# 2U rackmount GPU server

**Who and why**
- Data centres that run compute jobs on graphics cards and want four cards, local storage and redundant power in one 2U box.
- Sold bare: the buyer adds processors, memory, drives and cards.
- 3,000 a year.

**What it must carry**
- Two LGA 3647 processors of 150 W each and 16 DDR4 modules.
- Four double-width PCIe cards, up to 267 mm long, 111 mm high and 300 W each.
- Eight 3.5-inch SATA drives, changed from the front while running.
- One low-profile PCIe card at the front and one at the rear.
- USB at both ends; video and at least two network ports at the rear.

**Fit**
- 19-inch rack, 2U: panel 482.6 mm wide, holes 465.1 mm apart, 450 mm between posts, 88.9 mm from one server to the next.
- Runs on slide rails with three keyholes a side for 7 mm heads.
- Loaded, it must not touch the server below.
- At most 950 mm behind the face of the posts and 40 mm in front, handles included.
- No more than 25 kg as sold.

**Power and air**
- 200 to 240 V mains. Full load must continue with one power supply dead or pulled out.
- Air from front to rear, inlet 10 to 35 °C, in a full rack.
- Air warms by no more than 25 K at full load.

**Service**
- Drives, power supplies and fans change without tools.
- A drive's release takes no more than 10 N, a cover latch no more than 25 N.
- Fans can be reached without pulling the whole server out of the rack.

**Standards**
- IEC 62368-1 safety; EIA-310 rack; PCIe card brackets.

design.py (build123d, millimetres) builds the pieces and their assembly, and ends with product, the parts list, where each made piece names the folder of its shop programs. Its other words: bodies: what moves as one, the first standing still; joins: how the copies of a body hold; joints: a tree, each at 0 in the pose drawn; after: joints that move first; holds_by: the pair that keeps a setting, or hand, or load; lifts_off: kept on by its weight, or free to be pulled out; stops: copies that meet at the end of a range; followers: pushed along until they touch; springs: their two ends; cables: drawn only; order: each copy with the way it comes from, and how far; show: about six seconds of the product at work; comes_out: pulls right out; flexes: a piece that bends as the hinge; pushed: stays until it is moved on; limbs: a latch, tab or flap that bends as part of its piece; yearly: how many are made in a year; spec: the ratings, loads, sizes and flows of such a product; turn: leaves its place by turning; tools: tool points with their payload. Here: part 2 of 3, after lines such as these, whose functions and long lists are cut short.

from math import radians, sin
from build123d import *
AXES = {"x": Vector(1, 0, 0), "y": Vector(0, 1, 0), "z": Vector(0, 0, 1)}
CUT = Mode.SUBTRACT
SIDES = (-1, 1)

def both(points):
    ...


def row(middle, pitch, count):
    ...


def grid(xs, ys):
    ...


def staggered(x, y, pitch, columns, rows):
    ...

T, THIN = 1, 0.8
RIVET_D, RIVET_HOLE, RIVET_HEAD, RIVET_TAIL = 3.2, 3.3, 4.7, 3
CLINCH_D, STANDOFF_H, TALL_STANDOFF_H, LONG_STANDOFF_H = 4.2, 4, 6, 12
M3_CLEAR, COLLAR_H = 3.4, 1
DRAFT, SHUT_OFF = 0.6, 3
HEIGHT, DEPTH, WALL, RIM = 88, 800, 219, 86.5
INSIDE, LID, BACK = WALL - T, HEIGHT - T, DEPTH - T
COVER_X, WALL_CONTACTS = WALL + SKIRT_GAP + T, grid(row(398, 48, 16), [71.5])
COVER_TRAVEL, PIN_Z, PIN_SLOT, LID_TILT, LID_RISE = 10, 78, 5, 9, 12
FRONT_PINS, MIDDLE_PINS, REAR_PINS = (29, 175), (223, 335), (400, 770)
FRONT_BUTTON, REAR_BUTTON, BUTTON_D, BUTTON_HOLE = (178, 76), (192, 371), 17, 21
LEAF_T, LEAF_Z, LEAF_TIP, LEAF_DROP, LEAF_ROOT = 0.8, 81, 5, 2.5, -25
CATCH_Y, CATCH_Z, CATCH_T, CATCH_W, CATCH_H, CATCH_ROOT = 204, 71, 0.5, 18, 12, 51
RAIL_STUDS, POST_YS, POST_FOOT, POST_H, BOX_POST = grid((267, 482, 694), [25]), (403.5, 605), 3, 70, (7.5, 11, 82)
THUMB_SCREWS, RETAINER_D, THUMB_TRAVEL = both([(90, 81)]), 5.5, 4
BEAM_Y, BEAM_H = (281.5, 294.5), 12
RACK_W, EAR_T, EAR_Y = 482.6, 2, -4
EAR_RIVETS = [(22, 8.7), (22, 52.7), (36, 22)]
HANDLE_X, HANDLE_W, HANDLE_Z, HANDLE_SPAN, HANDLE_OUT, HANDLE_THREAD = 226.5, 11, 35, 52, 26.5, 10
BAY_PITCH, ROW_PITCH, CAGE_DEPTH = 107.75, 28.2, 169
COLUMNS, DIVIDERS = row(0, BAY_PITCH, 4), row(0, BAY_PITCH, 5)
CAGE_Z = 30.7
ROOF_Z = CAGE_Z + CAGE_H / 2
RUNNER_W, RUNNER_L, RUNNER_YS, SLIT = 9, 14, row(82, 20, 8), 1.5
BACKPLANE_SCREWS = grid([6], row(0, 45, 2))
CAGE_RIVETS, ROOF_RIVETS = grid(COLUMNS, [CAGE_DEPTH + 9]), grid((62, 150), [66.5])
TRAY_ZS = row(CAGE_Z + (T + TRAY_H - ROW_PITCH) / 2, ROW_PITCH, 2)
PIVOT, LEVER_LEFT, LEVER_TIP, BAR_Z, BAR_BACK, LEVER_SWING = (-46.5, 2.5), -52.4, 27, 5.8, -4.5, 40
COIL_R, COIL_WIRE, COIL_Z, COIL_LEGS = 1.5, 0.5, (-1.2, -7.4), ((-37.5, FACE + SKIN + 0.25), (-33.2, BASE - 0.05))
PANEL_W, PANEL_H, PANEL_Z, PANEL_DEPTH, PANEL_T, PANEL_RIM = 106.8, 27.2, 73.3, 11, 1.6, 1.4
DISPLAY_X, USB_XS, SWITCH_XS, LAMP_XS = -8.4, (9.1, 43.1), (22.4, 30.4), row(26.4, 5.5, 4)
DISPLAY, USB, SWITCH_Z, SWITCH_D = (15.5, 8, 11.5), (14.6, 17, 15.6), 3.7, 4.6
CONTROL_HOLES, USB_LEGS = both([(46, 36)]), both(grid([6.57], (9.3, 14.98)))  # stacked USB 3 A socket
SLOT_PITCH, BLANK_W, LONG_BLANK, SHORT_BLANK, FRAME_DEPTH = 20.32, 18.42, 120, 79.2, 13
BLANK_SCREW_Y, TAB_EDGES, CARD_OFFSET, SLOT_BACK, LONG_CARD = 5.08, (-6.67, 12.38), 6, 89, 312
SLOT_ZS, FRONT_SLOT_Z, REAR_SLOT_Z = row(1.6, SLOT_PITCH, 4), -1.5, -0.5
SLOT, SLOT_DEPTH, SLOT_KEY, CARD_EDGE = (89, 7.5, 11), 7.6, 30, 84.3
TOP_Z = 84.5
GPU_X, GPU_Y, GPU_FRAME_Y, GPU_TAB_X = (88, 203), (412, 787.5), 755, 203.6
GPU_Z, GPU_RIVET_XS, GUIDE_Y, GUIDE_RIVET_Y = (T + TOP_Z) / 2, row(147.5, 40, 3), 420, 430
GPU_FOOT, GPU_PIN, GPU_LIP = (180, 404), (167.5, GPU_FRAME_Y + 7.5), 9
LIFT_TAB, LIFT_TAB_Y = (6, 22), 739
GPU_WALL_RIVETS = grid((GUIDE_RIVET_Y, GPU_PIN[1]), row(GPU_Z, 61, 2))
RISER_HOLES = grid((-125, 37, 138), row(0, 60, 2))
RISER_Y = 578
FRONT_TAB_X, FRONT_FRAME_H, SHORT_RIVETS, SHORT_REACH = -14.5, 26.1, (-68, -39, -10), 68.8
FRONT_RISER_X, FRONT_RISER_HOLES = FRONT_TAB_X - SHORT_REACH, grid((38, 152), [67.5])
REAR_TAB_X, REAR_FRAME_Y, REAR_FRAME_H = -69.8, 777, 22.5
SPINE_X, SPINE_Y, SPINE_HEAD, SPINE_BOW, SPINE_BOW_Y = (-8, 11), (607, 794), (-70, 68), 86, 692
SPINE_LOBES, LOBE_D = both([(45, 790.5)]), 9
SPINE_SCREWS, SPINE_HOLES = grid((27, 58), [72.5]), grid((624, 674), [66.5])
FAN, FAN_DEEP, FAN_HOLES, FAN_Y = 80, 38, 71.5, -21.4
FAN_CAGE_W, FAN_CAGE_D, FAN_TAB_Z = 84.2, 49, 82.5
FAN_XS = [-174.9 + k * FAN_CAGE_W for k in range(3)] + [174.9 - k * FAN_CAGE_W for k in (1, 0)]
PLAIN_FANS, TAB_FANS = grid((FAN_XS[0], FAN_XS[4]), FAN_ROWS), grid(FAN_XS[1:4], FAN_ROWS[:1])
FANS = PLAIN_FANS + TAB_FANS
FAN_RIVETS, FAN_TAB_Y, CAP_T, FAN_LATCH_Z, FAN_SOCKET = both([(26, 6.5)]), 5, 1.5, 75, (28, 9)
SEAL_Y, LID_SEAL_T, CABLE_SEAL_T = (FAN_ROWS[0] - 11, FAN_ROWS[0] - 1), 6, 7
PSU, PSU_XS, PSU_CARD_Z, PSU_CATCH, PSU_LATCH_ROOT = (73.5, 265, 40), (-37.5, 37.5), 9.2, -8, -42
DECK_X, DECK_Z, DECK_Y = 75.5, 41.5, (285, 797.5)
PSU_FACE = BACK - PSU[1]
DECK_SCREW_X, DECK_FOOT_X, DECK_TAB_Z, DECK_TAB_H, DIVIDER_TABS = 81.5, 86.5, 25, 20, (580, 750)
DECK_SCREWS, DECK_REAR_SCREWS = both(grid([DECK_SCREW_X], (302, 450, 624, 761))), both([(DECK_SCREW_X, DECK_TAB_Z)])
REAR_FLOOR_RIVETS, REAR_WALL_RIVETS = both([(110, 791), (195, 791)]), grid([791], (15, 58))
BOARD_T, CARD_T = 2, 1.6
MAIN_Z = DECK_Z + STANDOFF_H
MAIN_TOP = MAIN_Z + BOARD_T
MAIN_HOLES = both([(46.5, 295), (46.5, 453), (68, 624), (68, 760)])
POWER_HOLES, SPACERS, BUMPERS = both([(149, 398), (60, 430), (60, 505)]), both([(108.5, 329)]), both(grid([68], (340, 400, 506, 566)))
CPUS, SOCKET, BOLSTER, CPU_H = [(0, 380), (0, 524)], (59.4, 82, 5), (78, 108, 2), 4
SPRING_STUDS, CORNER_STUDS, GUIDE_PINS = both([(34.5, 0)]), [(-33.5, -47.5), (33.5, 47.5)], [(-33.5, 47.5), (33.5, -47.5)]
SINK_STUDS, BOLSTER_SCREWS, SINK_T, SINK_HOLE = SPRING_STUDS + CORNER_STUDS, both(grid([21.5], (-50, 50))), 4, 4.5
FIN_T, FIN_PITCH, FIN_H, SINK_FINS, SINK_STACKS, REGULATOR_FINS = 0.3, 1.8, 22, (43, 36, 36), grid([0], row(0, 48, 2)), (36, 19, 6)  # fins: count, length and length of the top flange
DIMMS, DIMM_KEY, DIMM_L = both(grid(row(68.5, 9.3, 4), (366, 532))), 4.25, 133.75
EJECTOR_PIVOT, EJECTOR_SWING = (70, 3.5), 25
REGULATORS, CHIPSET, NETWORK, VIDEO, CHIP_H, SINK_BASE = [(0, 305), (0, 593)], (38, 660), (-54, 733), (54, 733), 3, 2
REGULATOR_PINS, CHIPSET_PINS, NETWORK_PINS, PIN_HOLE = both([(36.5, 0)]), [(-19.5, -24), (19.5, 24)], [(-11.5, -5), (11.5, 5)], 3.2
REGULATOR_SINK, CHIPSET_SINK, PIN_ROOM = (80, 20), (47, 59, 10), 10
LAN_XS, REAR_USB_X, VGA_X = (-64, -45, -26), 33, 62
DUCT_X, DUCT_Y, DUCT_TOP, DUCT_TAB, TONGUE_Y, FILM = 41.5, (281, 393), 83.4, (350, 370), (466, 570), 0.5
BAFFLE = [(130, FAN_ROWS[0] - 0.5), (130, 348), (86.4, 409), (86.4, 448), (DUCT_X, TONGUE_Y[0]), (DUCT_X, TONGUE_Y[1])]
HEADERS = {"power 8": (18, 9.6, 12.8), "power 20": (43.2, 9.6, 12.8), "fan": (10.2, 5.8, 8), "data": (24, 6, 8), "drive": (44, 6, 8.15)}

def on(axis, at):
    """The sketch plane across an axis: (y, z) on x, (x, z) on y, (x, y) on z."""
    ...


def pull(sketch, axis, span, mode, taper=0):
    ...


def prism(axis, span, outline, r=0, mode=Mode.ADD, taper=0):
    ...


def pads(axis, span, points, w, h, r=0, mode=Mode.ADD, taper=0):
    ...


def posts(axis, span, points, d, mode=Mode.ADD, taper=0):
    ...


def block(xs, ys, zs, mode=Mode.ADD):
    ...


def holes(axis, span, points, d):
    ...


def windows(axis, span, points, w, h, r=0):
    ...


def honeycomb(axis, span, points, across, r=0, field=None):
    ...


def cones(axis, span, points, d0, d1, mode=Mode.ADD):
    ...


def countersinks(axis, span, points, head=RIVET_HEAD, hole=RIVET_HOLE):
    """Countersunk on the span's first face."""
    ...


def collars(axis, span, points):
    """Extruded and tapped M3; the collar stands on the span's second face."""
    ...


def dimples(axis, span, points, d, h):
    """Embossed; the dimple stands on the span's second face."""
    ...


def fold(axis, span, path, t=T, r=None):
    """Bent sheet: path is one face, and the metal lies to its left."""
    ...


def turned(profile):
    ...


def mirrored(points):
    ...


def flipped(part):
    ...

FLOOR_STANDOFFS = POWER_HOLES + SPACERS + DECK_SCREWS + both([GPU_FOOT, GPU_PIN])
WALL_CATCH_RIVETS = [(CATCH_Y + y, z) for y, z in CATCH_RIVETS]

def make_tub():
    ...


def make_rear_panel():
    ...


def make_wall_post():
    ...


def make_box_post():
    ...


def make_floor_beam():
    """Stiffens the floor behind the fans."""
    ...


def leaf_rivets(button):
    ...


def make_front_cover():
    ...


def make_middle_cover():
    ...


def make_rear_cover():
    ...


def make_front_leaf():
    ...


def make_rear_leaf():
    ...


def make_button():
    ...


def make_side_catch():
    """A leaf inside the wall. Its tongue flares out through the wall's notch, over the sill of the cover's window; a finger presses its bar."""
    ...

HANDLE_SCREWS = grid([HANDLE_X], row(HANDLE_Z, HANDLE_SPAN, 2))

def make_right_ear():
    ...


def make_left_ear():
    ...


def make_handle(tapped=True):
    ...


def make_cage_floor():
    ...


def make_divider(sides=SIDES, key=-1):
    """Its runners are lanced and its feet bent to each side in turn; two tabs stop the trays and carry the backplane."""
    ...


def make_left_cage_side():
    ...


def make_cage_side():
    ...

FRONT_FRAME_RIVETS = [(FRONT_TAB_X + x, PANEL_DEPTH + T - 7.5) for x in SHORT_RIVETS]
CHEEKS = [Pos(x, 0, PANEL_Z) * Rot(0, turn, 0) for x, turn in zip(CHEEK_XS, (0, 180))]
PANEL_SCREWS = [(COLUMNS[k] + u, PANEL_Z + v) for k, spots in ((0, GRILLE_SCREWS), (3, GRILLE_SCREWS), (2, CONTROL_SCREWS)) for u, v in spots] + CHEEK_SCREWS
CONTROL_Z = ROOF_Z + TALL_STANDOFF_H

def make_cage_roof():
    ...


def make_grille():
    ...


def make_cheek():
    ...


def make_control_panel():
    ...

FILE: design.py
def coil_leg(k):
    """Where a leg of the lever's spring leaves the coil, and its tip."""
    middle, tip = Vector(*PIVOT, COIL_Z[k]), Vector(*COIL_LEGS[k], COIL_Z[k])
    reach = tip - middle
    way, side = reach.normalized(), reach.normalized().rotate(Axis.Z, (-90, 90)[k])
    share = COIL_R / reach.length
    return middle + (way * share + side * (1 - share ** 2) ** 0.5) * COIL_R, tip

def make_lever_spring():
    span = (min(COIL_Z) - COIL_WIRE / 2, max(COIL_Z) + COIL_WIRE / 2)
    with BuildPart() as spring:
        posts("z", span, [PIVOT], 2 * COIL_R + COIL_WIRE)
        holes("z", span, [PIVOT], 2 * COIL_R - COIL_WIRE)
        for root, tip in map(coil_leg, (0, 1)):
            with BuildSketch(Plane(root, z_dir=tip - root)):
                Circle(COIL_WIRE / 2 - 0.01)
            extrude(amount=(tip - root).length)
    return spring.part


# Card slots: the origin lies on the frame's inner face, under the blanks' tabs
def blank_screw(hand):
    """The tab is offset: to the solder side (-1) at full height, to the component side (1) at low profile."""
    return BLANK_SCREW_Y, hand * BLANK_W / 2


def make_blank(length, hand, vents):
    edges = [hand * z for z in TAB_EDGES]
    with BuildPart() as blank:
        block((THIN - length, -2), (-THIN, 0), row(0, BLANK_W, 2))
        fold("z", (edges[0], hand * BLANK_W / 2), [(-5, -THIN), (THIN, -THIN), (THIN, 11)], THIN)
        block((0, THIN), (1.8, 11), edges)
        for side in SIDES:
            prism("y", (-THIN, 0), [(THIN - length, side * 5.1), (8 - length, side * 5.1), (12.5 - length, side * 9.6), (THIN - length, side * 9.6)], mode=CUT)
        holes("x", (0, THIN), [blank_screw(hand)], M3_CLEAR)
        vents()
    return blank.part


def make_long_blank():
    return make_blank(LONG_BLANK, -1, lambda: windows("y", (-THIN, 0), grid(row(-54, 6.2, 14), row(0, 6.2, 2)), 5, 5))


def make_short_blank():
    return make_blank(SHORT_BLANK, 1, lambda: holes("y", (-THIN, 0), [(x, z) for z, x in staggered(0, -36, 3.4, 4, 21)], 2))


def slot_frame(w, h, zs, window, hand=1, lip=(), depth=FRAME_DEPTH - T):
    y, offset = blank_screw(hand)
    fold("x", (-w, -3), [(depth, h / 2), (0, h / 2), (0, -h / 2), (depth, -h / 2)])
    fold("z", (2.5 - h / 2, h / 2 - 2.5), [(-10, 0), (0, 0), (0, depth), *lip])
    block((-T, 0), (2 * T, depth - (2 * T if lip else 0)), (0, hand * max(h / 2, abs(zs[0] + offset) + 3.1)))
    windows("y", (0, T), grid([window[0]], zs), window[1], 12.7)
    collars("x", (0, -T), [(y, z + offset) for z in zs])


def make_gpu_frame():
    x, y = GPU_X[0] + T - GPU_TAB_X, GPU_PIN[1] - GPU_FRAME_Y
    with BuildPart() as frame:
        slot_frame(-x - 2.5, TOP_Z - T, SLOT_ZS, (-54, 90), -1, [(-GPU_LIP, FRAME_DEPTH - T)])
        for _, z in GPU_WALL_RIVETS[:2]:  # tabs that tie the riser's wall
            fold("z", row(z - GPU_Z, 16, 2), [(x, FRAME_DEPTH - T), (x, 0), (x + 5, 0)])
            holes("x", (x, x + T), [(y, z - GPU_Z)], RIVET_HOLE)
        holes("z", (-GPU_Z, GPU_Z), [(u - GPU_TAB_X, y) for u in GPU_RIVET_XS], RIVET_HOLE)
        holes("z", (-GPU_Z, GPU_Z), [(GPU_PIN[0] - GPU_TAB_X, y)], CLINCH_D + 0.3)
    return frame.part


def make_front_frame():
    h = FRONT_FRAME_H
    with BuildPart() as frame:
        slot_frame(SHORT_BLANK - 1, h, [FRONT_SLOT_Z], (-36, 64))
        windows("y", (0, T), grid(row(-36, 6.2, 10), [h / 2 - 4.9]), 4.6, 2.2)
        countersinks("z", (h / 2 - T, h / 2), grid(SHORT_RIVETS, [7.5]))
    return frame.part


def make_rear_frame():
    h = REAR_FRAME_H
    with BuildPart() as frame:
        slot_frame(SHORT_BLANK - 1, h, [REAR_SLOT_Z], (-36, 62), depth=SPINE_Y[1] - REAR_FRAME_Y)
        holes("z", (-h / 2, T - h / 2), grid(SHORT_RIVETS, [7.5]), RIVET_HOLE)
    return frame.part


GPU_RIVETS = grid(GPU_RIVET_XS, (GUIDE_RIVET_Y, GPU_PIN[1]))


def make_right_bracket(side=1):
    """In the left cage (-1) the cards lie the other way up."""
    (x0, x1), (y0, y1), top = GPU_X, GPU_Y, (TOP_Z, TOP_Z + T)
    with BuildPart() as bracket:
        prism("z", top, [(x0 + 2.5, y0), (102, y0), (102, y0 - 13), (167, y0 - 13), (167, y0), (x1, y0), (x1, 467), (122, 497), (122, 700), (x1, 731), (x1, y1), (x0 + 2.5, y1)])
        fillet([e for e in bracket.edges().filter_by(Axis.Z) if 460 < e.center().Y < 740], 15)
        fillet(bracket.edges().filter_by(Axis.Z).group_by(Axis.Y)[0], 8)
        fold("y", GPU_Y, [(x0 + 10, top[1]), (x0, top[1]), (x0, 3)])
        out, length = LIFT_TAB  # lanced from the wall, and left flat
        block((x0, x0 + 2 * T), row(LIFT_TAB_Y, length + 5, 2), (top[1] - out - 7, top[1]), CUT)
        block((x0, x0 + T), row(LIFT_TAB_Y, 5, 2), (0, TOP_Z), CUT)  # parts the wall for its two bends
        pads("z", top, [(x0 + 2, LIFT_TAB_Y)], 2 * out + 4, length, 5)
        windows("x", (x0, x0 + T), [(GPU_FRAME_Y - 0.6, GPU_Z + side * z) for z in SLOT_ZS], 1.4, 11)  # for the toes of the cards' brackets
        countersinks("x", (x0, x0 + T), GPU_WALL_RIVETS)
        holes("z", top, [(x1 - 6, y0 + 7), (x1 - 10, y1 - 10)], RIVET_HOLE)
        holes("x", (x0, x0 + T), [(RISER_Y + y, GPU_Z + z) for y, z in RISER_HOLES], CLINCH_D)
        countersinks("z", top[::-1], GPU_RIVETS)
    return bracket.part


def make_left_bracket():
    return flipped(make_right_bracket(-1))


def make_right_guide(side=1):
    """The cage's front end, with the foot by which it is screwed down. Its outer flange stands on the floor, and is a comb for the ends of the cards or their extenders."""
    middle, (x, y), inner, outer, card = GPU_RIVET_XS[1], GPU_FOOT, GPU_X[0] + T, GPU_X[1] - T, GPU_FRAME_Y - LONG_CARD
    with BuildPart() as guide:
        fold("x", (middle - 51, middle + 51), [(GUIDE_RIVET_Y + 6, TOP_Z), (GUIDE_Y, TOP_Z), (GUIDE_Y, STANDOFF_H + 2.5)])
        fold("z", (STANDOFF_H + 2.5, TOP_Z - 4), [(inner, GUIDE_RIVET_Y + 6), (inner, GUIDE_Y), (outer, GUIDE_Y), (outer, card)])
        block((outer - T, outer), (GUIDE_Y + 5, card + 5), (T, TOP_Z - 2))
        windows("x", (outer - T, outer), [(card + 4, GPU_Z + side * (z - CARD_OFFSET)) for z in SLOT_ZS], 10, 2.4)
        holes("x", (inner, inner + T), GPU_WALL_RIVETS[:2], RIVET_HOLE)
        fold("x", (x - 9, x + 9), [(y - 6, STANDOFF_H), (GUIDE_Y + T, STANDOFF_H), (GUIDE_Y + T, 20)])
        for z, h in ((31.5, 40), (66.5, 22)):
            windows("y", (GUIDE_Y, GUIDE_Y + T), [(middle, z)], 96, h)
        holes("z", (TOP_Z - T, TOP_Z), grid(GPU_RIVET_XS, [GUIDE_RIVET_Y]), RIVET_HOLE)
        holes("z", (STANDOFF_H, STANDOFF_H + T), [GPU_FOOT], M3_CLEAR)
    return guide.part


def make_left_guide():
    return flipped(make_right_guide(-1))


SPINE_RIVETS = [(REAR_TAB_X - x, REAR_FRAME_Y + 7.5) for x in SHORT_RIVETS]

def make_spine():
    """The bracket of the low-profile riser; one slot."""
    (x0, x1), (y0, y1), (left, right), top, wall = SPINE_X, SPINE_Y, SPINE_HEAD, (TOP_Z, TOP_Z + T), SPINE_HOLES[1][0] + 7
    with BuildPart() as spine:
        prism("z", top, [(x0, y0), (x1 - 2.5, y0), (x1 - 2.5, wall + SLIT), (x1, wall + SLIT), (x1, SPINE_BOW_Y), (right, SPINE_BOW_Y), (right, y1), (left, y1), (left, REAR_FRAME_Y), (x0, REAR_FRAME_Y)])
        holes("z", top, [(x1 + SPINE_BOW, SPINE_BOW_Y)], 2 * SPINE_BOW)
        posts("z", top, SPINE_LOBES, LOBE_D)
        holes("z", top, SPINE_LOBES, 3)
        fold("y", (y0, wall), [(x1, 70), (x1, top[1]), (0, top[1])])
        block((x1 - T, x1), (615, wall), (60, 70))
        for x, z in SPINE_SCREWS:
            block(row(x, 8 + 2 * SLIT, 2), (y1 - 2 * T, y1), top, CUT)
            fold("x", row(x, 8, 2), [(y1, z - 4), (y1, top[1]), (y1 - 5, top[1])])
        windows("z", top, [(-1 + 6 * k, 768 - 6 * j) for j, count in enumerate((8, 7, 6, 5, 4, 4, 3, 3, 2, 2)) for k in range(count)], 4, 4, 1)
        holes("x", (x1 - T, x1), SPINE_HOLES, CLINCH_D)
        collars("y", (y1, y1 - T), SPINE_SCREWS)
        countersinks("z", top[::-1], SPINE_RIVETS)
    return spine.part

# Fans: the origin lies on the floor, at the back of the cage
def make_fan_cage(tab=False):
    x, y = FAN_CAGE_W / 2, -FAN_CAGE_D
    with BuildPart() as cage:
        fold("z", (2.1, FAN_TAB_Z - 2.1), [(x - 6, y), (x, y), (x, 0), (-x, 0), (-x, y), (6 - x, y)], THIN)
        fold("x", (-34, 34), [(-THIN, 10), (-THIN, 0), (12, 0)], THIN)
        if tab:  # carries the air baffle
            fold("x", (-25, 25), [(9.5, FAN_TAB_Z), (-THIN, FAN_TAB_Z), (-THIN, 70)], THIN)
            collars("z", (FAN_TAB_Z, FAN_TAB_Z - THIN), [(0, FAN_TAB_Y)])
        block((FAN_SOCKET[0] - 7, x - 3), (y, y + THIN), (2.1, FAN_SOCKET[1] + 6))
        windows("y", (y, y + THIN), [FAN_SOCKET], 5.2, 3.2)
        windows("y", (-THIN, 0), [(0, 41)], 74, 72, 32)
        windows("x", (0, x), [(FAN_Y, FAN_LATCH_Z - 2.3)], 13, 5)
        for side in SIDES:  # keep the fan's foot back
            dimples("x", (side * x, side * (x - THIN)), [(FAN_Y - FAN_DEEP / 2 - 2.2, 12)], 2.4, 2)
        holes("z", (0, THIN), FAN_RIVETS, RIVET_HOLE)
    return cage.part


def make_tab_cage():
    return make_fan_cage(True)


CAP_X = FAN_CAGE_W / 2 - THIN - 0.2


def make_fan_cap():
    """Clips into the fan's upper holes; a finger in the notch and a thumb on the latch lift the fan out."""
    front, back, top, hole = THIN + 0.2 - FAN_CAGE_D, -THIN - 0.2, FAN + CAP_T, (FAN + FAN_HOLES) / 2
    with BuildPart() as cap:
        pads("z", (FAN, top), [(0, (front + back) / 2)], 2 * CAP_X, back - front, 1)
        holes("z", (FAN, top), [(-CAP_X - 4, FAN_Y)], 28)
        block((29, CAP_X), (FAN_Y - 9.5, FAN_Y + 9.5), (FAN, top), CUT)
        pads("z", (FAN, FAN - 12), both([(CAP_X - 5, front + 0.65)]), 8, 1.3, taper=DRAFT)
        for side in SIDES:
            y = FAN_Y + side * FAN_DEEP / 2
            pads("z", (FAN, hole - 4), both([(FAN_HOLES / 2 - 1, y + side * 0.7)]), 9, 1.3, taper=DRAFT)
            windows("z", (FAN, top), both([(FAN_HOLES / 2, y - side * 0.75)]), 6, 1.7)
            for x in row(0, FAN_HOLES, 2):
                prism("x", (x - 1.1, x + 1.1), [(y + side * 0.3, hole + 1.7), (y - side * 0.7, hole + 1.7), (y - side * 0.7, hole + 1), (y + side * 0.3, hole - 1.7)])
        shelf = FAN_LATCH_Z + 1.5
        prism("y", (FAN_Y - 8.7, FAN_Y + 8.7), [(27.7, FAN), (29.6, FAN - 11), (CAP_X - 0.2, FAN - 11), (CAP_X, FAN_LATCH_Z), (CAP_X - 0.1, shelf), (CAP_X - 1.4, shelf), (CAP_X - 1.5, FAN - 9.7),
                                                (30.7, FAN - 9.7), (29, FAN)])
        pads("z", (FAN - 11, FAN), [(CAP_X - 7.7, FAN_Y)], 12.8, 8.8, mode=CUT, taper=DRAFT)
        prism("y", (FAN_Y - 4, FAN_Y + 4), [(CAP_X - 0.5, shelf - 1.3), (CAP_X - 0.5, shelf), (32.7, shelf), (32.5, top + 3), (31.4, top + 3), (31.3, FAN), (31.4, shelf - 1.3)])  # thumb tab
        prism("y", (FAN_Y - 6, FAN_Y + 6), [(CAP_X - 1, FAN_LATCH_Z), (CAP_X + 0.9, FAN_LATCH_Z), (CAP_X + 0.9, FAN_LATCH_Z - 0.6), (CAP_X - 1, FAN_LATCH_Z - 4.4)])
    return cap.part


def make_lid_seal():
    """Foam under the middle cover, squeezed by a quarter on the fans' caps."""
    with BuildPart() as seal:
        block((T - INSIDE, INSIDE - T), SEAL_Y, (LID - LID_SEAL_T, LID))
    return seal.part


def make_cable_seal():
    """Two of these foam strips close round the cables between the fan cages."""
    with BuildPart() as seal:
        block((0, CABLE_SEAL_T), row(0, SEAL_Y[1] - SEAL_Y[0], 2), (0, FAN))
    return seal.part


def make_skirt(k, span, low):
    """Hangs from the baffle's edge k on the right, between two distances along it."""
    start, top = Vector(BAFFLE[k]), T + FAN_TAB_Z + FILM
    with BuildPart() as skirt:
        fold("y", span, [(0, low), (0, top), (-3, top)], FILM, 1)
    return Plane(start, (Vector(BAFFLE[k + 1]) - start).rotate(Axis.Z, -90), (0, 0, 1)).location * skirt.part


def make_baffle():
    """Film that keeps the three middle fans' air over the main board; its tongue stands on the board, and ducts the rear sink."""
    z, (start, end) = T + FAN_TAB_Z, TONGUE_Y
    with BuildPart() as baffle:
        with BuildSketch(on("z", z)):
            Polygon(*mirrored(BAFFLE), align=None)
            offset(amount=-1 - FILM, kind=Kind.INTERSECTION)
        extrude(amount=FILM)
        for k, span, low in ((0, (15, 77), 30), (1, (2.5, 54), 54), (3, (4, 45), 70), (4, (16, end - start - 1.5), MAIN_TOP)):
            add(make_skirt(k, span, low))
        fold("z", (MAIN_TOP, z - 2), [(DUCT_X + 9, end + 2), (DUCT_X - FILM, end + 2), (DUCT_X - FILM, end - 5)], FILM, 1)  # shuts the lane between tongue and memory
        split(bisect_by=Plane.YZ)
        mirror(about=Plane.YZ)
        holes("z", (z, z + FILM), [(x, v + FAN_TAB_Y) for x, v in TAB_FANS], M3_CLEAR)
    return baffle.part


def make_duct():
    with BuildPart() as duct:
        fold("y", DUCT_Y, [(DUCT_X, MAIN_TOP), (DUCT_X, DUCT_TOP), (-DUCT_X, DUCT_TOP), (-DUCT_X, MAIN_TOP)], FILM, 1)
        for side in SIDES:  # tabs into the board
            block((side * DUCT_X, side * (DUCT_X - FILM)), DUCT_TAB, (MAIN_Z - 1, MAIN_TOP))
    return duct.part


# Supply bays
LATCH_WINDOW = (BACK + PSU_CATCH - 4.4, T + PSU[2] / 2)


def make_deck():
    top, low, rear = DECK_Z + T, STANDOFF_H + 2.5, BACK - T
    with BuildPart() as deck:
        fold("y", DECK_Y, [(DECK_X, low), (DECK_X, top), (-DECK_X, top), (-DECK_X, low)])
        windows("x", (-DECK_X, DECK_X), [(rear, DECK_TAB_Z)], 6, DECK_TAB_H + 2 * SLIT)
        for side in SIDES:
            wall, tip = side * (DECK_X - T), side * DECK_FOOT_X
            for span in ((BEAM_Y[1] + 1.5, 346), (414, 768)):
                fold("y", span, [(wall, 10), (wall, STANDOFF_H), (tip, STANDOFF_H)][::side])
            fold("z", row(DECK_TAB_Z, DECK_TAB_H, 2), [(tip, rear), (wall, rear), (wall, rear - 5)][::side])  # hangs the deck and the floor on the rear panel
        collars("y", (rear, rear - T), DECK_REAR_SCREWS)
        block((-90, 90), (DECK_Y[0], BEAM_Y[1] + 1.5), (0, 15), CUT)
        block((-90, 90), (346, 414), (0, 28), CUT)  # the power board's wings pass here
        windows("x", (0, DECK_X), [LATCH_WINDOW], 10, 12)
        for x in PSU_XS:  # a tab stops the supply's case, and meets its card edge if it is upside down
            block((x - 16.5, x + 16.5), (PSU_FACE - 3, PSU_FACE + 14), (DECK_Z, top), CUT)
            fold("x", (x - 15, x + 15), [(PSU_FACE, 29), (PSU_FACE, top), (PSU_FACE - 5, top)])
        holes("z", (DECK_Z, top), MAIN_HOLES, CLINCH_D)
        windows("z", (DECK_Z, top), grid([0], DIVIDER_TABS), T + 0.2, 12.2)
        holes("z", (STANDOFF_H, STANDOFF_H + T), DECK_SCREWS, M3_CLEAR)
    return deck.part


def make_bay_wall():
    with BuildPart() as wall:
        block((-T / 2, T / 2), (PSU_FACE + 5, DECK_Y[1]), (T, DECK_Z))
        pads("x", (-T / 2, T / 2), grid(DIVIDER_TABS, [(DECK_Z + T) / 2]), 12, DECK_Z + T)
        windows("x", (-T / 2, T / 2), [LATCH_WINDOW], 10, 12)
    return wall.part


# Heat sinks
def make_sink_base():
    with BuildPart() as base:
        pads("z", (0, SINK_T), [(0, 0)], *BOLSTER[:2])
        holes("z", (0, SINK_T), SINK_STUDS + GUIDE_PINS, SINK_HOLE)
    return base.part


def stack_width(count):
    return (count - 1) * FIN_PITCH + FIN_T


def make_fin_stack(count, length, flange):
    w = stack_width(count)
    gaps = row(w / 2, FIN_PITCH, count - 1)
    with BuildPart() as stack:
        block((0, length), (0, FIN_H), (0, w))
        windows("x", (0, length), grid([FIN_H / 2], gaps), FIN_H - 2 * FIN_T, FIN_PITCH - FIN_T)
        if flange < length:
            windows("x", (flange, length), grid([FIN_H], gaps), FIN_H, FIN_PITCH - FIN_T)
    return stack.part


def make_comb(w, length, h, xs, fin, pins):
    with BuildPart() as sink:
        pads("z", (0, SINK_BASE), [(0, 0)], w, length)
        pads("z", (SINK_BASE, h), grid(xs, [0]), fin, length)
        holes("z", (0, SINK_BASE), pins, PIN_HOLE)
    return sink.part


def make_chipset_sink(milled=True):
    with BuildPart() as sink:
        add(make_comb(*CHIPSET_SINK, row(0, 3.25, 15), 1.2, CHIPSET_PINS))
        for side, (x, y) in zip(SIDES, CHIPSET_PINS if milled else ()):  # room for the push pins
            holes("z", (SINK_BASE, CHIPSET_SINK[2]), [(x, y)], PIN_ROOM)
            block(row(x, PIN_ROOM, 2), (y, y + side * PIN_ROOM), (SINK_BASE, CHIPSET_SINK[2]), CUT)
    return sink.part


def make_network_sink():
    return make_comb(29, 18, 8, row(0, 2.25, 8), 0.9, NETWORK_PINS)


def make_regulator_sink():
    with BuildPart() as base:
        pads("z", (0, SINK_BASE), [(0, 0)], *REGULATOR_SINK)
        holes("z", (0, SINK_BASE), REGULATOR_PINS, PIN_HOLE)
    return base.part


# Circuit boards
def make_board(outline, t, screws, slots=(), more=()):
    with BuildPart() as board:
        prism("z", (0, t), outline, 0.8)
        holes("z", (0, t), screws, 3.2)
        for points, w, h, r in slots:
            windows("z", (0, t), points, w, h, r)
        for points, d in more:
            holes("z", (0, t), points, d)
    return board.part


def around(middles, spots):
    return [(x + u, y + v) for x, y in middles for u, v in spots]


PUSH_PINS = around(REGULATORS, REGULATOR_PINS) + around([CHIPSET], CHIPSET_PINS) + around([NETWORK, VIDEO], NETWORK_PINS)
BACKPLANE_HOLES = around(grid(DIVIDERS[:4], [CAGE_Z]), BACKPLANE_SCREWS) + [(DIVIDERS[4] - x, CAGE_Z + z) for x, z in BACKPLANE_SCREWS]
RISER_SLOTS = grid([GPU_FRAME_Y - SLOT_BACK - RISER_Y], [z - CARD_OFFSET for z in SLOT_ZS])
SHORT_RISER_X = REAR_TAB_X + SHORT_REACH
FRONT_SLOT = (PANEL_DEPTH + T + SLOT_BACK, ROOF_Z + T + FRONT_FRAME_H / 2 - FRONT_SLOT_Z + CARD_OFFSET)
SHORT_SLOT = (REAR_FRAME_Y - SLOT_BACK, TOP_Z - REAR_FRAME_H / 2 - REAR_SLOT_Z + CARD_OFFSET)
MAIN_SLOT = (SHORT_RISER_X - CARD_T / 2, SHORT_SLOT[0])
FINGER_Z = MAIN_TOP + SLOT[2] - SLOT_DEPTH


def make_main_board():
    outline = mirrored([(113, 283), (113, 360), (87, 360), (87, 745), (82, 745), (82, BACK - 2)])
    duct = (both([(DUCT_X - FILM / 2, sum(DUCT_TAB) / 2)]), 1.1, DUCT_TAB[1] - DUCT_TAB[0] + 1.2, 0.5)
    return make_board(outline, BOARD_T, MAIN_HOLES + SPACERS, [duct], [(around(CPUS, BOLSTER_SCREWS), 5.2), (PUSH_PINS, PIN_HOLE), ([(REAR_USB_X + u, BACK - 1.2 - v) for u, v in USB_LEGS], 2.3)])


def make_power_board():
    outline = [(98, 352), (98, 296), (131, 296), (131, 352), (155, 352), (155, 408), (72, 408), (72, SUPPLY_SOCKET_Y - 1)]
    return make_board(mirrored(outline), BOARD_T, POWER_HOLES + SPACERS)


def make_backplane():
    air = [(grid([x - 23 for x in COLUMNS], [29]), 34, 36, 3), (grid([x + 14 for x in COLUMNS], [21]), 30, 14, 3), (grid([x + 11 for x in COLUMNS], [48]), 24, 11, 3)]
    return make_board(mirrored([(216.5, 3), (216.5, 58)]), BOARD_T, BACKPLANE_HOLES, air)


def make_riser():
    return make_board([(-154, -39), (-135, -39), (-135, -41.2), (154, -41.2), (154, 41.2), (-135, 41.2), (-135, 39), (-154, 39)], CARD_T, RISER_HOLES)


def make_short_riser():
    y, z, key = SHORT_SLOT[0], FINGER_Z, SHORT_SLOT[0] + SLOT_KEY
    start, end = row(y, CARD_EDGE, 2)  # PCIe x16 card edge
    outline = [(616, z + 9), (start, z + 9), (start, z), (key - 1, z), (key - 1, z + 8.4), (key + 1, z + 8.4), (key + 1, z), (end, z), (end, z + 9), (y + 54, z + 9), (y + 54, 84), (616, 84)]
    return make_board([(-u, v) for u, v in outline], CARD_T, [(-u, v) for u, v in SPINE_HOLES])


def make_front_riser():
    return make_board([(30, 62), (160, 62), (160, 86), (30, 86)], CARD_T, FRONT_RISER_HOLES)


def make_control_board():
    return make_board([(51.8, 44), (51.8, 2), (-20, 2), (-20, 16), (-50.5, 16), (-50.5, 44)], CARD_T, CONTROL_HOLES, more=[(around([(USB_XS[1], PANEL_T)], USB_LEGS), 2.3)])


# Bought parts
def make_rivet(grip):
    r, head = RIVET_D / 2, RIVET_HEAD / 2
    with BuildPart() as rivet:
        turned([(0.8, 0), (head, 0), (r, r - head), (r, -grip), (2.3, -grip), (2.3, -grip - 1.3), (1.7, -grip - RIVET_TAIL), (0.8, -grip - RIVET_TAIL)])
    return rivet.part


def make_flush_rivet(grip):
    r, head = RIVET_D / 2, RIVET_HEAD / 2
    with BuildPart() as rivet:
        turned([(0, 0), (head, 0), (r, r - head), (r, head - r - grip), (head, -grip), (0, -grip)])
    return rivet.part


def make_pan_screw(d, length, head, h, point=0.12):
    with BuildPart() as screw:
        turned([(0, h), (0.3 * head, h), (head / 2, 0.45 * h), (head / 2, 0), (d / 2, 0), (d / 2, point * d - length), (max(0.2, (0.5 - point) * d), -length), (0, -length)])
        for size in ((d, d / 4), (d / 4, d)):
            windows("z", (h, 0.4 * h), [(0, 0)], *size)
    return screw.part


def make_handle_screw():
    with BuildPart() as screw:
        turned([(0, 0), (4.48, 0), (2, -2.48), (2, -9.6), (1.6, -10), (0, -10)])
        honeycomb("z", (0, -1.7), [(0, 0)], 2.5)
    return screw.part


def make_nut():
    with BuildPart() as nut:
        with BuildSketch():
            RegularPolygon(3.5, 6, major_radius=False)
            Circle(2, mode=CUT)
        extrude(amount=3.2)
    return nut.part


SPACER_H = MAIN_Z - STANDOFF_H - BOARD_T


def make_spacer():
    with BuildPart() as spacer:
        with BuildSketch():
            RegularPolygon(2.75, 6, major_radius=False)
        extrude(amount=SPACER_H)
        posts("z", (0, -5), [(0, 0)], 3)
        holes("z", (SPACER_H, SPACER_H - 6), [(0, 0)], 3)
    return spacer.part


def make_bumper():
    with BuildPart() as bumper:
        cones("z", (0, T - STANDOFF_H), [(0, 0)], 8, 6.7)
    return bumper.part


def make_fingers():
    """Stick-on strip of spring fingers, drawn 0.2 into what they press on; the origin lies on that face, over the back of the sheet that carries them."""
    with BuildPart() as strip:
        fold("x", (-38, 38), [(0.1, -4.5), (0.1, -1.9), (2.6, 0.2), (4.8, -0.9)], 0.1, 0.4)
        windows("y", (0, 6), grid(row(0, 6.4, 11), [0]), 0.8, 4.6)
    return strip.part


def make_fan_socket():
    """Clips into the cage's front, with its mouth up."""
    w = HEADERS["fan"][1]
    with BuildPart() as socket:
        add(Pos(0, -w / 2, -4) * make_header("fan"))
        prism("z", (-1.5, 1.5), mirrored([(2.5, -1), (2.5, THIN), (3, THIN), (2, THIN + 2.5)]))
        block((-1.4, 1.4), (0, 4), (-1.5, 1.5), CUT)
    return socket.part


def make_standoff(h):
    with BuildPart() as standoff:
        turned([(1.5, 0), (CLINCH_D / 2, 0), (CLINCH_D / 2, h), (1.5, h)])
    return standoff.part


def make_rail_stud():
    with BuildPart() as stud:
        turned([(0, -0.4), (2.7, -0.4), (2.7, 0), (CLINCH_D / 2, 0), (CLINCH_D / 2, T), (2.6, T), (2.6, 3), (3.5, 3), (3.5, 4), (3, 4.5), (0, 4.5)])
    return stud.part


def make_cover_pin():
    r, head = RIVET_HOLE / 2, RIVET_HEAD / 2
    with BuildPart() as pin:
        turned([(0, 0), (head, 0), (r, head - r), (r, T), (CLINCH_D / 2, T), (CLINCH_D / 2, 3), (0, 3)])
    return pin.part


def make_pin():
    with BuildPart() as pin:
        turned([(0, 0), (0.8, 0), (1, 0.4), (1, 23.8), (1.05, 24), (1.05, 26), (0, 26)])  # knurled at the top
    return pin.part


def make_push_pin():
    grip = SINK_BASE + CHIP_H + BOARD_T
    with BuildPart() as pin:
        turned([(0, 7), (2.8, 7), (2.8, 5), (2.2, 5), (2.2, 0), (1.5, 0), (1.5, -grip), (2, -grip), (1, -grip - 2.2), (0, -grip - 2.2)])
        windows("z", (2 - grip, -grip - 2.2), [(0, 0)], 5, 1)
    return pin.part


def make_heat_pipe():
    """Flattened; it runs under the rear regulator's sink and the chipset's."""
    x, y, (u, v) = 26.5, REGULATORS[1][1], CHIPSET
    with BuildPart() as pipe:
        with BuildSketch():
            with BuildLine():
                FilletPolyline((x, y - 3), (x, y + 15), (u, v - 29), (u, v - 18), radius=18)
            trace(line_width=8)
        extrude(amount=-2)
        fillet(pipe.edges().group_by(Axis.Z)[0], 0.8)
    return pipe.part

def make_thumb_screw():
    with BuildPart() as screw:
        turned([(0, -THUMB_TRAVEL), (1.2, -THUMB_TRAVEL), (1.5, 0.3 - THUMB_TRAVEL), (1.5, 0), (1.1, 0), (1.1, 5), (5.7, 5), (6, 5.3), (6, 8.2), (5.7, 8.5), (0, 8.5)])
        with PolarLocations(6.2, 24):
            Cylinder(0.5, 20, mode=CUT)
    return screw.part


def make_retainer():
    """Clinched into the cover; its lip keeps the thumb screw."""
    with BuildPart() as retainer:
        turned([(1.6, 0), (RETAINER_D / 2, 0), (RETAINER_D / 2, T), (4, T), (4, 5), (1.2, 5), (1.2, THUMB_TRAVEL), (1.6, THUMB_TRAVEL)])
    return retainer.part


def make_fan_frame():
    with BuildPart() as frame:
        for z in (0, FAN_DEEP - 4):
            pads("z", (z, z + 4), [(0, 0)], FAN, FAN, 3.5)
        posts("z", (0, FAN_DEEP), [(0, 0)], FAN - 0.6)
        holes("z", (0, FAN_DEEP), [(0, 0)], 76.4)
        holes("z", (0, FAN_DEEP), grid(row(0, FAN_HOLES, 2), row(0, FAN_HOLES, 2)), 4.3)
        posts("z", (0, 4), [(0, 0)], 36)
        for span in ((0, 4), (FAN_DEEP, FAN_DEEP + 1.5)):  # a finger guard at each face
            with BuildSketch(on("z", span[0])) as guard:
                for r in (31.5, 24):
                    Circle(r + 0.6)
                    Circle(r - 0.6, mode=CUT)
                Circle(16)
                with PolarLocations(0, 2, angular_range=180):
                    Rectangle(78, 3)
            pull(guard, "z", span, Mode.ADD)
    return frame.part


def make_fan_rotor():
    with BuildPart() as rotor:
        posts("z", (4.4, FAN_DEEP - 1), [(0, 0)], 36)
        with PolarLocations(26.5, 5):
            with Locations((0, 0, 21)):
                Box(20, 1.2, 30, rotation=(-35, 0, 0))
        posts("z", (0, FAN_DEEP), [(0, 0)], 74.5, Mode.INTERSECT)
    return rotor.part

def make_supply():
    (w, length, h), x = PSU, PSU[0] / 2
    with BuildPart() as supply:
        block((-x, x), (-length, 0), (0, h))
        holes("y", (0, -3), [(-17, h / 2)], 35)
        posts("y", (0, -3), [(-17, h / 2)], 16)
        windows("y", (0, -20), [(19.5, h / 2)], 21, 29)  # IEC 60320 C20
        pads("y", (-20, -4), grid([15.5], row(h / 2, 13, 2)), 2, 5)
        pads("y", (-20, -1), [(23.5, h / 2)], 2, 5)
        block((x - 4, x), (PSU_LATCH_ROOT, 0), (h / 2 - 6, h / 2 + 6), CUT)
    return supply.part


def make_supply_handle():
    """Folds about its feet."""
    z = PSU[2] / 2
    with BuildPart() as handle:
        prism("x", (2.5, 6.5), [(2, z - 17), (26, z - 17), (26, z + 17), (2, z + 17), (2, z + 13), (22, z + 13), (22, z - 13), (2, z - 13)])
        for end in SIDES:
            posts("z", (z + end * 13, z + end * 17), [(4.5, 2.05)], 4.1)
    return handle.part


def make_supply_card():
    with BuildPart() as card:
        block((-32, 32), (-PSU[1] - 11, -PSU[1]), row(PSU_CARD_Z, CARD_T, 2))  # CRPS card edge
    return card.part


def make_supply_latch():
    x, z = PSU[0] / 2, PSU[2] / 2
    with BuildPart() as latch:
        prism("z", (z - 5, z + 5), [(x - 0.8, PSU_LATCH_ROOT), (x, PSU_LATCH_ROOT), (x, PSU_CATCH - 8), (x + 1.1, PSU_CATCH - 1), (x + 1.1, PSU_CATCH), (x, PSU_CATCH), (x, 18), (x - 0.8, 18)])
    return latch.part


SUPPLY_SOCKET, SUPPLY_SOCKET_Y = (70, 13, 8.5), PSU_FACE - 0.5


def make_supply_socket():
    z = T + PSU_CARD_Z - STANDOFF_H - BOARD_T
    with BuildPart() as socket:
        block((-SUPPLY_SOCKET[0] / 2, SUPPLY_SOCKET[0] / 2), (-SUPPLY_SOCKET[1], 0), (0, SUPPLY_SOCKET[2]))
        windows("y", (0, -11.5), [(0, z)], 64.4, 2.1)
        pads("y", (0, -1.2), [(0, z)], 66.8, 4.5, mode=CUT, taper=45)
    return socket.part


def make_header(kind):
    length, w, h = HEADERS[kind]
    with BuildPart() as header:
        pads("z", (0, h), [(0, 0)], length, w)
        if kind.startswith("power"):
            windows("z", (3, h), grid(row(0, 4.2, int(kind[6:]) // 2), row(0, 4.2, 2)), 3.4, 3.4)
        else:
            windows("z", (3, h), [(0, 0)], length - 2.4, w - 2.4)
    return header.part


def make_card_slot():
    with BuildPart() as slot:
        pads("z", (0, SLOT[2]), [(0, 0)], *SLOT[:2])
        for xs in ((-CARD_EDGE / 2 - 0.1, SLOT_KEY - 0.9), (SLOT_KEY + 0.9, CARD_EDGE / 2 + 0.1)):
            block(xs, (-0.9, 0.9), (SLOT[2] - SLOT_DEPTH, SLOT[2]), CUT)
    return slot.part


def make_memory_socket():
    y, z = EJECTOR_PIVOT
    with BuildPart() as socket:
        pads("z", (0, 5.5), [(0, 0)], 6.5, 2 * y + 6)
        pads("z", (0, 14.8), grid([0], (2 - y, y - 2)), 6.5, 10)
        windows("z", (2.4, 14.8), [(0, 0)], 1.5, DIMM_L)  # DIMM
        pads("z", (2.4, 5.5), [(0, DIMM_KEY)], 2, 1.4)
        windows("z", (1, 14.8), grid([0], row(0, DIMM_L + 8, 2)), 3.8, 8)
        holes("x", (-4, 4), both([EJECTOR_PIVOT]), 2.1)
    return socket.part


def make_ejector():
    """The latch at each end of a memory socket; its nose enters the module's notch, and its heel stops it when open."""
    (y, z), end = EJECTOR_PIVOT, DIMM_L / 2 + 0.05
    heel = Vector(y, z) + Vector(2.2, 1 - z).rotate(Axis.Z, EJECTOR_SWING)
    with BuildPart() as latch:
        prism("x", (-1.8, 1.8), [(end, 1.2), (y, 1.2), heel, (heel.X, 15.4), (end, 15.4)])
        prism("x", (-3.25, 3.25), [(y - 5, 15.4), (y + 3, 15.4), (y + 6, 18.5), (y + 6, 21), (y + 3, 21), (y + 1, 20), (y - 5, 20)])
        block((-0.8, 0.8), (y - 5, end), (18, 20), CUT)
        holes("x", (-3.25, 3.25), grid(row(y + 4.5, 1.4, 2), [21.1]), 0.9)  # grip
        posts("x", (-3.1, 3.1), [EJECTOR_PIVOT], 2)
    return latch.part


def make_cpu_socket():
    with BuildPart() as socket:
        pads("z", (0, SOCKET[2] + 1.5), [(0, 0)], *SOCKET[:2], 1)
        windows("z", (SOCKET[2], SOCKET[2] + 1.5), [(0, 0)], 56.7, 76.2)
    return socket.part


def make_bolster():
    """The two leaf springs along its sides, drawn loaded, pull the sink down by their studs with about 800 N."""
    (w, length, t), seat = BOLSTER, SOCKET[2] + CPU_H
    with BuildPart() as bolster:
        pads("z", (0, t), [(0, 0)], w, length, 4)
        windows("z", (0, t), [(0, 0)], SOCKET[0] + 0.6, SOCKET[1] + 0.6, 1)
        holes("z", (0, t), BOLSTER_SCREWS, M3_CLEAR)
        for x, _ in SPRING_STUDS:
            fold("x", row(x, 8.4, 2), mirrored([(-27, t), (-17, t), (-6, t + 3)]), 1.2, 3)
            posts("z", (t, t + 2.6), grid([x], (-22, 22)), 5)  # rivets
        posts("z", (t + 4, seat), SPRING_STUDS, 7)
        posts("z", (t, seat), CORNER_STUDS, 7)
        posts("z", (seat, seat + SINK_T + 5), SINK_STUDS, 4)
        posts("z", (t, seat + SINK_T), GUIDE_PINS, 4)
        cones("z", (seat + SINK_T, seat + SINK_T + 3), GUIDE_PINS, 4, 2)
    return bolster.part


STACK_H, BACKPLATE = BOARD_T + SOCKET[2] + CPU_H, (-2.2, BOARD_T - 0.2)


def make_backplate():
    with BuildPart() as plate:
        pads("z", (BACKPLATE[0], 0), [(0, 0)], *BOLSTER[:2], 4)
        windows("z", (BACKPLATE[0], 0), [(0, 0)], 30, 40)
        posts("z", (0, BACKPLATE[1]), BOLSTER_SCREWS, 5)
        holes("z", BACKPLATE, BOLSTER_SCREWS, 3)
    return plate.part


def make_chip(w, length, h):
    with BuildPart() as chip:
        pads("z", (0, h), [(0, 0)], w, length)
    return chip.part


def make_usb():
    """Two USB A ports; the mouth lies on y = 0."""
    w, length, h = USB
    with BuildPart() as usb:
        block((-w / 2, w / 2), (0, length), (0, h))
        windows("y", (0, 9), grid([0], row(h / 2, 8.6, 2)), 12.5, 5.12)
        pads("y", (0.5, 9), grid([0], row(h / 2 + 1.1, 8.6, 2)), 11.1, 1.84)
    return usb.part


def make_lan_jack():
    with BuildPart() as jack:
        block((-8, 8), (0, 21), (0, 13.5))
        for z, w, h in ((7.9, 11.9, 6.8), (3.8, 6.3, 1.6), (2.2, 4.06, 1.8)):  # RJ45
            windows("y", (0, 14), [(0, z)], w, h)
    return jack.part


def make_vga():
    with BuildPart() as vga:
        block((-15.4, 15.4), (0, 12), (0, 12.5))
        prism("y", (0, -6), mirrored([(7, 2.3), (8.3, 10.3)]), 2)
        holes("y", (-6, -1), staggered(0, 6.3, 2.3, 5, 3), 1)
        posts("y", (0, -6), both([(12.5, 6.3)]), 4.8)  # jack posts
        holes("y", (-6, -1), both([(12.5, 6.3)]), 2.3)
    return vga.part


def make_switch():
    with BuildPart() as body:
        block((-3.6, 3.6), (4, 11), (0, 2 * SWITCH_Z))
        holes("y", (4, 8.3), [(0, SWITCH_Z)], SWITCH_D + 0.1)
    return body.part


def make_switch_cap():
    with BuildPart() as cap:
        posts("y", (-1.5, 8), [(0, SWITCH_Z)], SWITCH_D)
        fillet(cap.edges().sort_by(Axis.Y)[0], 1)
    return cap.part


# Places
def at(axis, level, points, way=1):
    """Places on a plane, with z along the axis or against it."""
    return [Plane(on(axis, level).from_local_coords(p), z_dir=AXES[axis] * way).location for p in points]


def on_walls(x, points, way=1):
    return [place for side in SIDES for place in at("x", side * x, points, side * way)]


def seated(board, t, points, turn=0, under=False):
    return [board * (Pos(*p, 0) * Rot(180, 0, turn) if under else Pos(*p, t) * Rot(0, 0, turn)) for p in points]


def stacks(points, z, count, length, _):
    return [Plane.YZ.offset(x - stack_width(count) / 2).location * Pos(y - length / 2, z) for x, y in points]


def handed(x, y, z=0):
    return [Pos(-x, y, z) * Rot(0, 0, 180), Pos(x, y, z)]


TRAYS = [Pos(x, 0, z) for z in TRAY_ZS[::-1] for x in COLUMNS]
FAN_SEATS = [Pos(x, y, T) for x, y in FANS]
FAN_AXLE = Pos(0, FAN_Y + FAN_DEEP / 2, FAN / 2) * Rot(90, 0, 0)
BUTTONS = handed(*FRONT_BUTTON) + handed(*REAR_BUTTON)
CAGES = [Pos(0, 0, GPU_Z) * Rot(0, 180, 0), Pos(0, 0, GPU_Z)]
GPU_FRAMES = [cage * Pos(GPU_TAB_X, GPU_FRAME_Y) for cage in CAGES]
RISERS = [cage * Plane.YZ.offset(GPU_X[0] + TALL_STANDOFF_H).location * Pos(RISER_Y, 0) for cage in CAGES]
FRONT_FRAME = Pos(FRONT_TAB_X, PANEL_DEPTH + T, ROOF_Z + T + FRONT_FRAME_H / 2) * Rot(180, 0, 0)
REAR_FRAME = Pos(REAR_TAB_X, REAR_FRAME_Y, TOP_Z - REAR_FRAME_H / 2) * Rot(0, 180, 0)
LONG_BLANKS = [frame * Pos(0, 0, z) for frame in GPU_FRAMES for z in SLOT_ZS]
SHORT_BLANKS = [FRONT_FRAME * Pos(0, 0, FRONT_SLOT_Z), REAR_FRAME * Pos(0, 0, REAR_SLOT_Z)]
MAIN, POWER, CONTROL = Pos(0, 0, MAIN_Z), Pos(0, 0, STANDOFF_H), Pos(COLUMNS[2], 0, CONTROL_Z)
BACKPLANE = on("y", CAGE_DEPTH + BOARD_T).location
SHORT_RISER = Plane((SHORT_RISER_X, 0, 0), (0, -1, 0), (-1, 0, 0)).location
SINK_Z = MAIN_Z + STACK_H
FRONT_RISER = Plane.YZ.offset(FRONT_RISER_X).location
EJECTORS = seated(MAIN, BOARD_T, DIMMS) + seated(MAIN, BOARD_T, DIMMS, 180)
FAN_SOCKETS = [seat * Pos(FAN_SOCKET[0], -FAN_CAGE_D, FAN_SOCKET[1]) for seat in FAN_SEATS]
FAN_GAP = (FAN_XS[2] + FAN_CAGE_W / 2, FAN_XS[3] - FAN_CAGE_W / 2)

if __name__ == "__main__":
    rivet, thin_rivet, standoff, tall_standoff = make_rivet(2 * T), make_rivet(T + THIN), make_standoff(STANDOFF_H), make_standoff(TALL_STANDOFF_H)
    screw, short_screw, tapping_screw = make_pan_screw(3, 5, 5.6, 2.4), make_pan_screw(3, 4, 5.6, 2.4), make_pan_screw(2.2, 6.5, 4.2, 1.83, 0.8)
    power_8, power_20, fan_header, data_socket, drive_socket = map(make_header, HEADERS)
    card_slot, memory_socket, usb, chip_t = make_card_slot(), make_memory_socket(), make_usb(), BOARD_T + CHIP_H

    def copies(piece, places):
        return [piece.moved(place) for place in places]

    assembly = Compound(children=[
        Location() * make_tub(),  # Tub-1
        Location() * make_rear_panel(),  # Rear panel-1
        *copies(make_wall_post(), [Pos(side * INSIDE, POST_YS[0], POST_FOOT + POST_H / 2) * Rot(0, turn, 0) for side, turn in zip(SIDES, (180, 0))]),  # Wall post
        *copies(make_box_post(), handed(INSIDE - BOX_POST[0] / 2, POST_YS[1], POST_FOOT)),  # Box post
        Location() * make_floor_beam(),  # Floor beam-1
        *copies(make_rail_stud(), on_walls(INSIDE, RAIL_STUDS)),  # Rail stud
        *copies(standoff, at("z", 0, FLOOR_STANDOFFS)),  # Floor standoff
        *copies(rivet, at("z", 0, CAGE_RIVETS + REAR_FLOOR_RIVETS, -1)),  # Floor rivet
        *copies(rivet, on_walls(WALL, ROOF_RIVETS) + on_walls(WALL, REAR_WALL_RIVETS)),  # Wall rivet
        *copies(make_side_catch(), handed(INSIDE, CATCH_Y)),  # Side catch
        *copies(make_rivet(T + CATCH_T), on_walls(WALL, WALL_CATCH_RIVETS)),  # Catch rivet
        Location() * make_left_ear(),  # Left ear-1
        Location() * make_right_ear(),  # Right ear-1
        *copies(make_flush_rivet(T + EAR_T), on_walls(WALL, EAR_RIVETS)),  # Ear rivet
        *copies(make_handle(), [Pos(side * HANDLE_X, EAR_Y, HANDLE_Z) for side in SIDES]),  # Handle
        *copies(make_handle_screw(), at("y", EAR_Y + EAR_T - 0.02, both(HANDLE_SCREWS))),  # Handle screw
        Location() * make_front_cover(),  # Front cover-1
        Location() * make_middle_cover(),  # Middle cover-1
        Location() * make_lid_seal(),  # Lid seal-1
        Location() * make_rear_cover(),  # Rear cover-1
        *copies(make_cover_pin(), [p for ys in (FRONT_PINS, MIDDLE_PINS, REAR_PINS) for p in on_walls(COVER_X, grid(ys, [PIN_Z]), -1)]),  # Cover pin
        *copies(make_front_leaf(), BUTTONS[:2]),  # Front leaf
        *copies(make_rear_leaf(), BUTTONS[2:]),  # Rear leaf
        *copies(thin_rivet, at("z", HEIGHT, leaf_rivets(FRONT_BUTTON) + leaf_rivets(REAR_BUTTON))),  # Leaf rivet
        *copies(make_button(), [p * Pos(0, 0, LEAF_Z) for p in BUTTONS]),  # Button
        *copies(make_pan_screw(2.2, 6, 4.2, 1.83, 0.8), [p * Pos(0, 0, LEAF_Z - LEAF_T) * Rot(180, 0, 0) for p in BUTTONS]),  # Button screw
        *copies(make_thumb_screw(), at("y", BACK, THUMB_SCREWS)),  # Thumb screw
        *copies(make_retainer(), at("y", BACK, THUMB_SCREWS)),  # Screw retainer
        Location() * make_cage_floor(),  # Cage floor-1
        Location() * make_cage_roof(),  # Cage roof-1
        Pos(DIVIDERS[4], 0, CAGE_Z) * make_cage_side(),  # Cage side-1
        Pos(DIVIDERS[0], 0, CAGE_Z) * make_left_cage_side(),  # Left cage side-1
        *copies(make_divider(), [Pos(x, 0, CAGE_Z) for x in DIVIDERS[1:4]]),  # Divider
        *copies(make_grille(), [Pos(x, 0, PANEL_Z) for x in COLUMNS[::3]]),  # Grille
        *copies(make_cheek(), CHEEKS),  # Cheek
        Pos(COLUMNS[2], 0, PANEL_Z) * make_control_panel(),  # Control panel-1
        *copies(tapping_screw, at("y", PANEL_DEPTH + T, PANEL_SCREWS)),  # Panel screw
        FRONT_FRAME * make_front_frame(),  # Front slot frame-1
        *copies(make_flush_rivet(2 * T), at("z", ROOF_Z, FRONT_FRAME_RIVETS, -1)),  # Bay rivet
        FRONT_RISER * make_front_riser(),  # Front riser board-1
        *copies(make_short_blank(), SHORT_BLANKS),  # Short blank
        *copies(make_long_blank(), LONG_BLANKS),  # Long blank
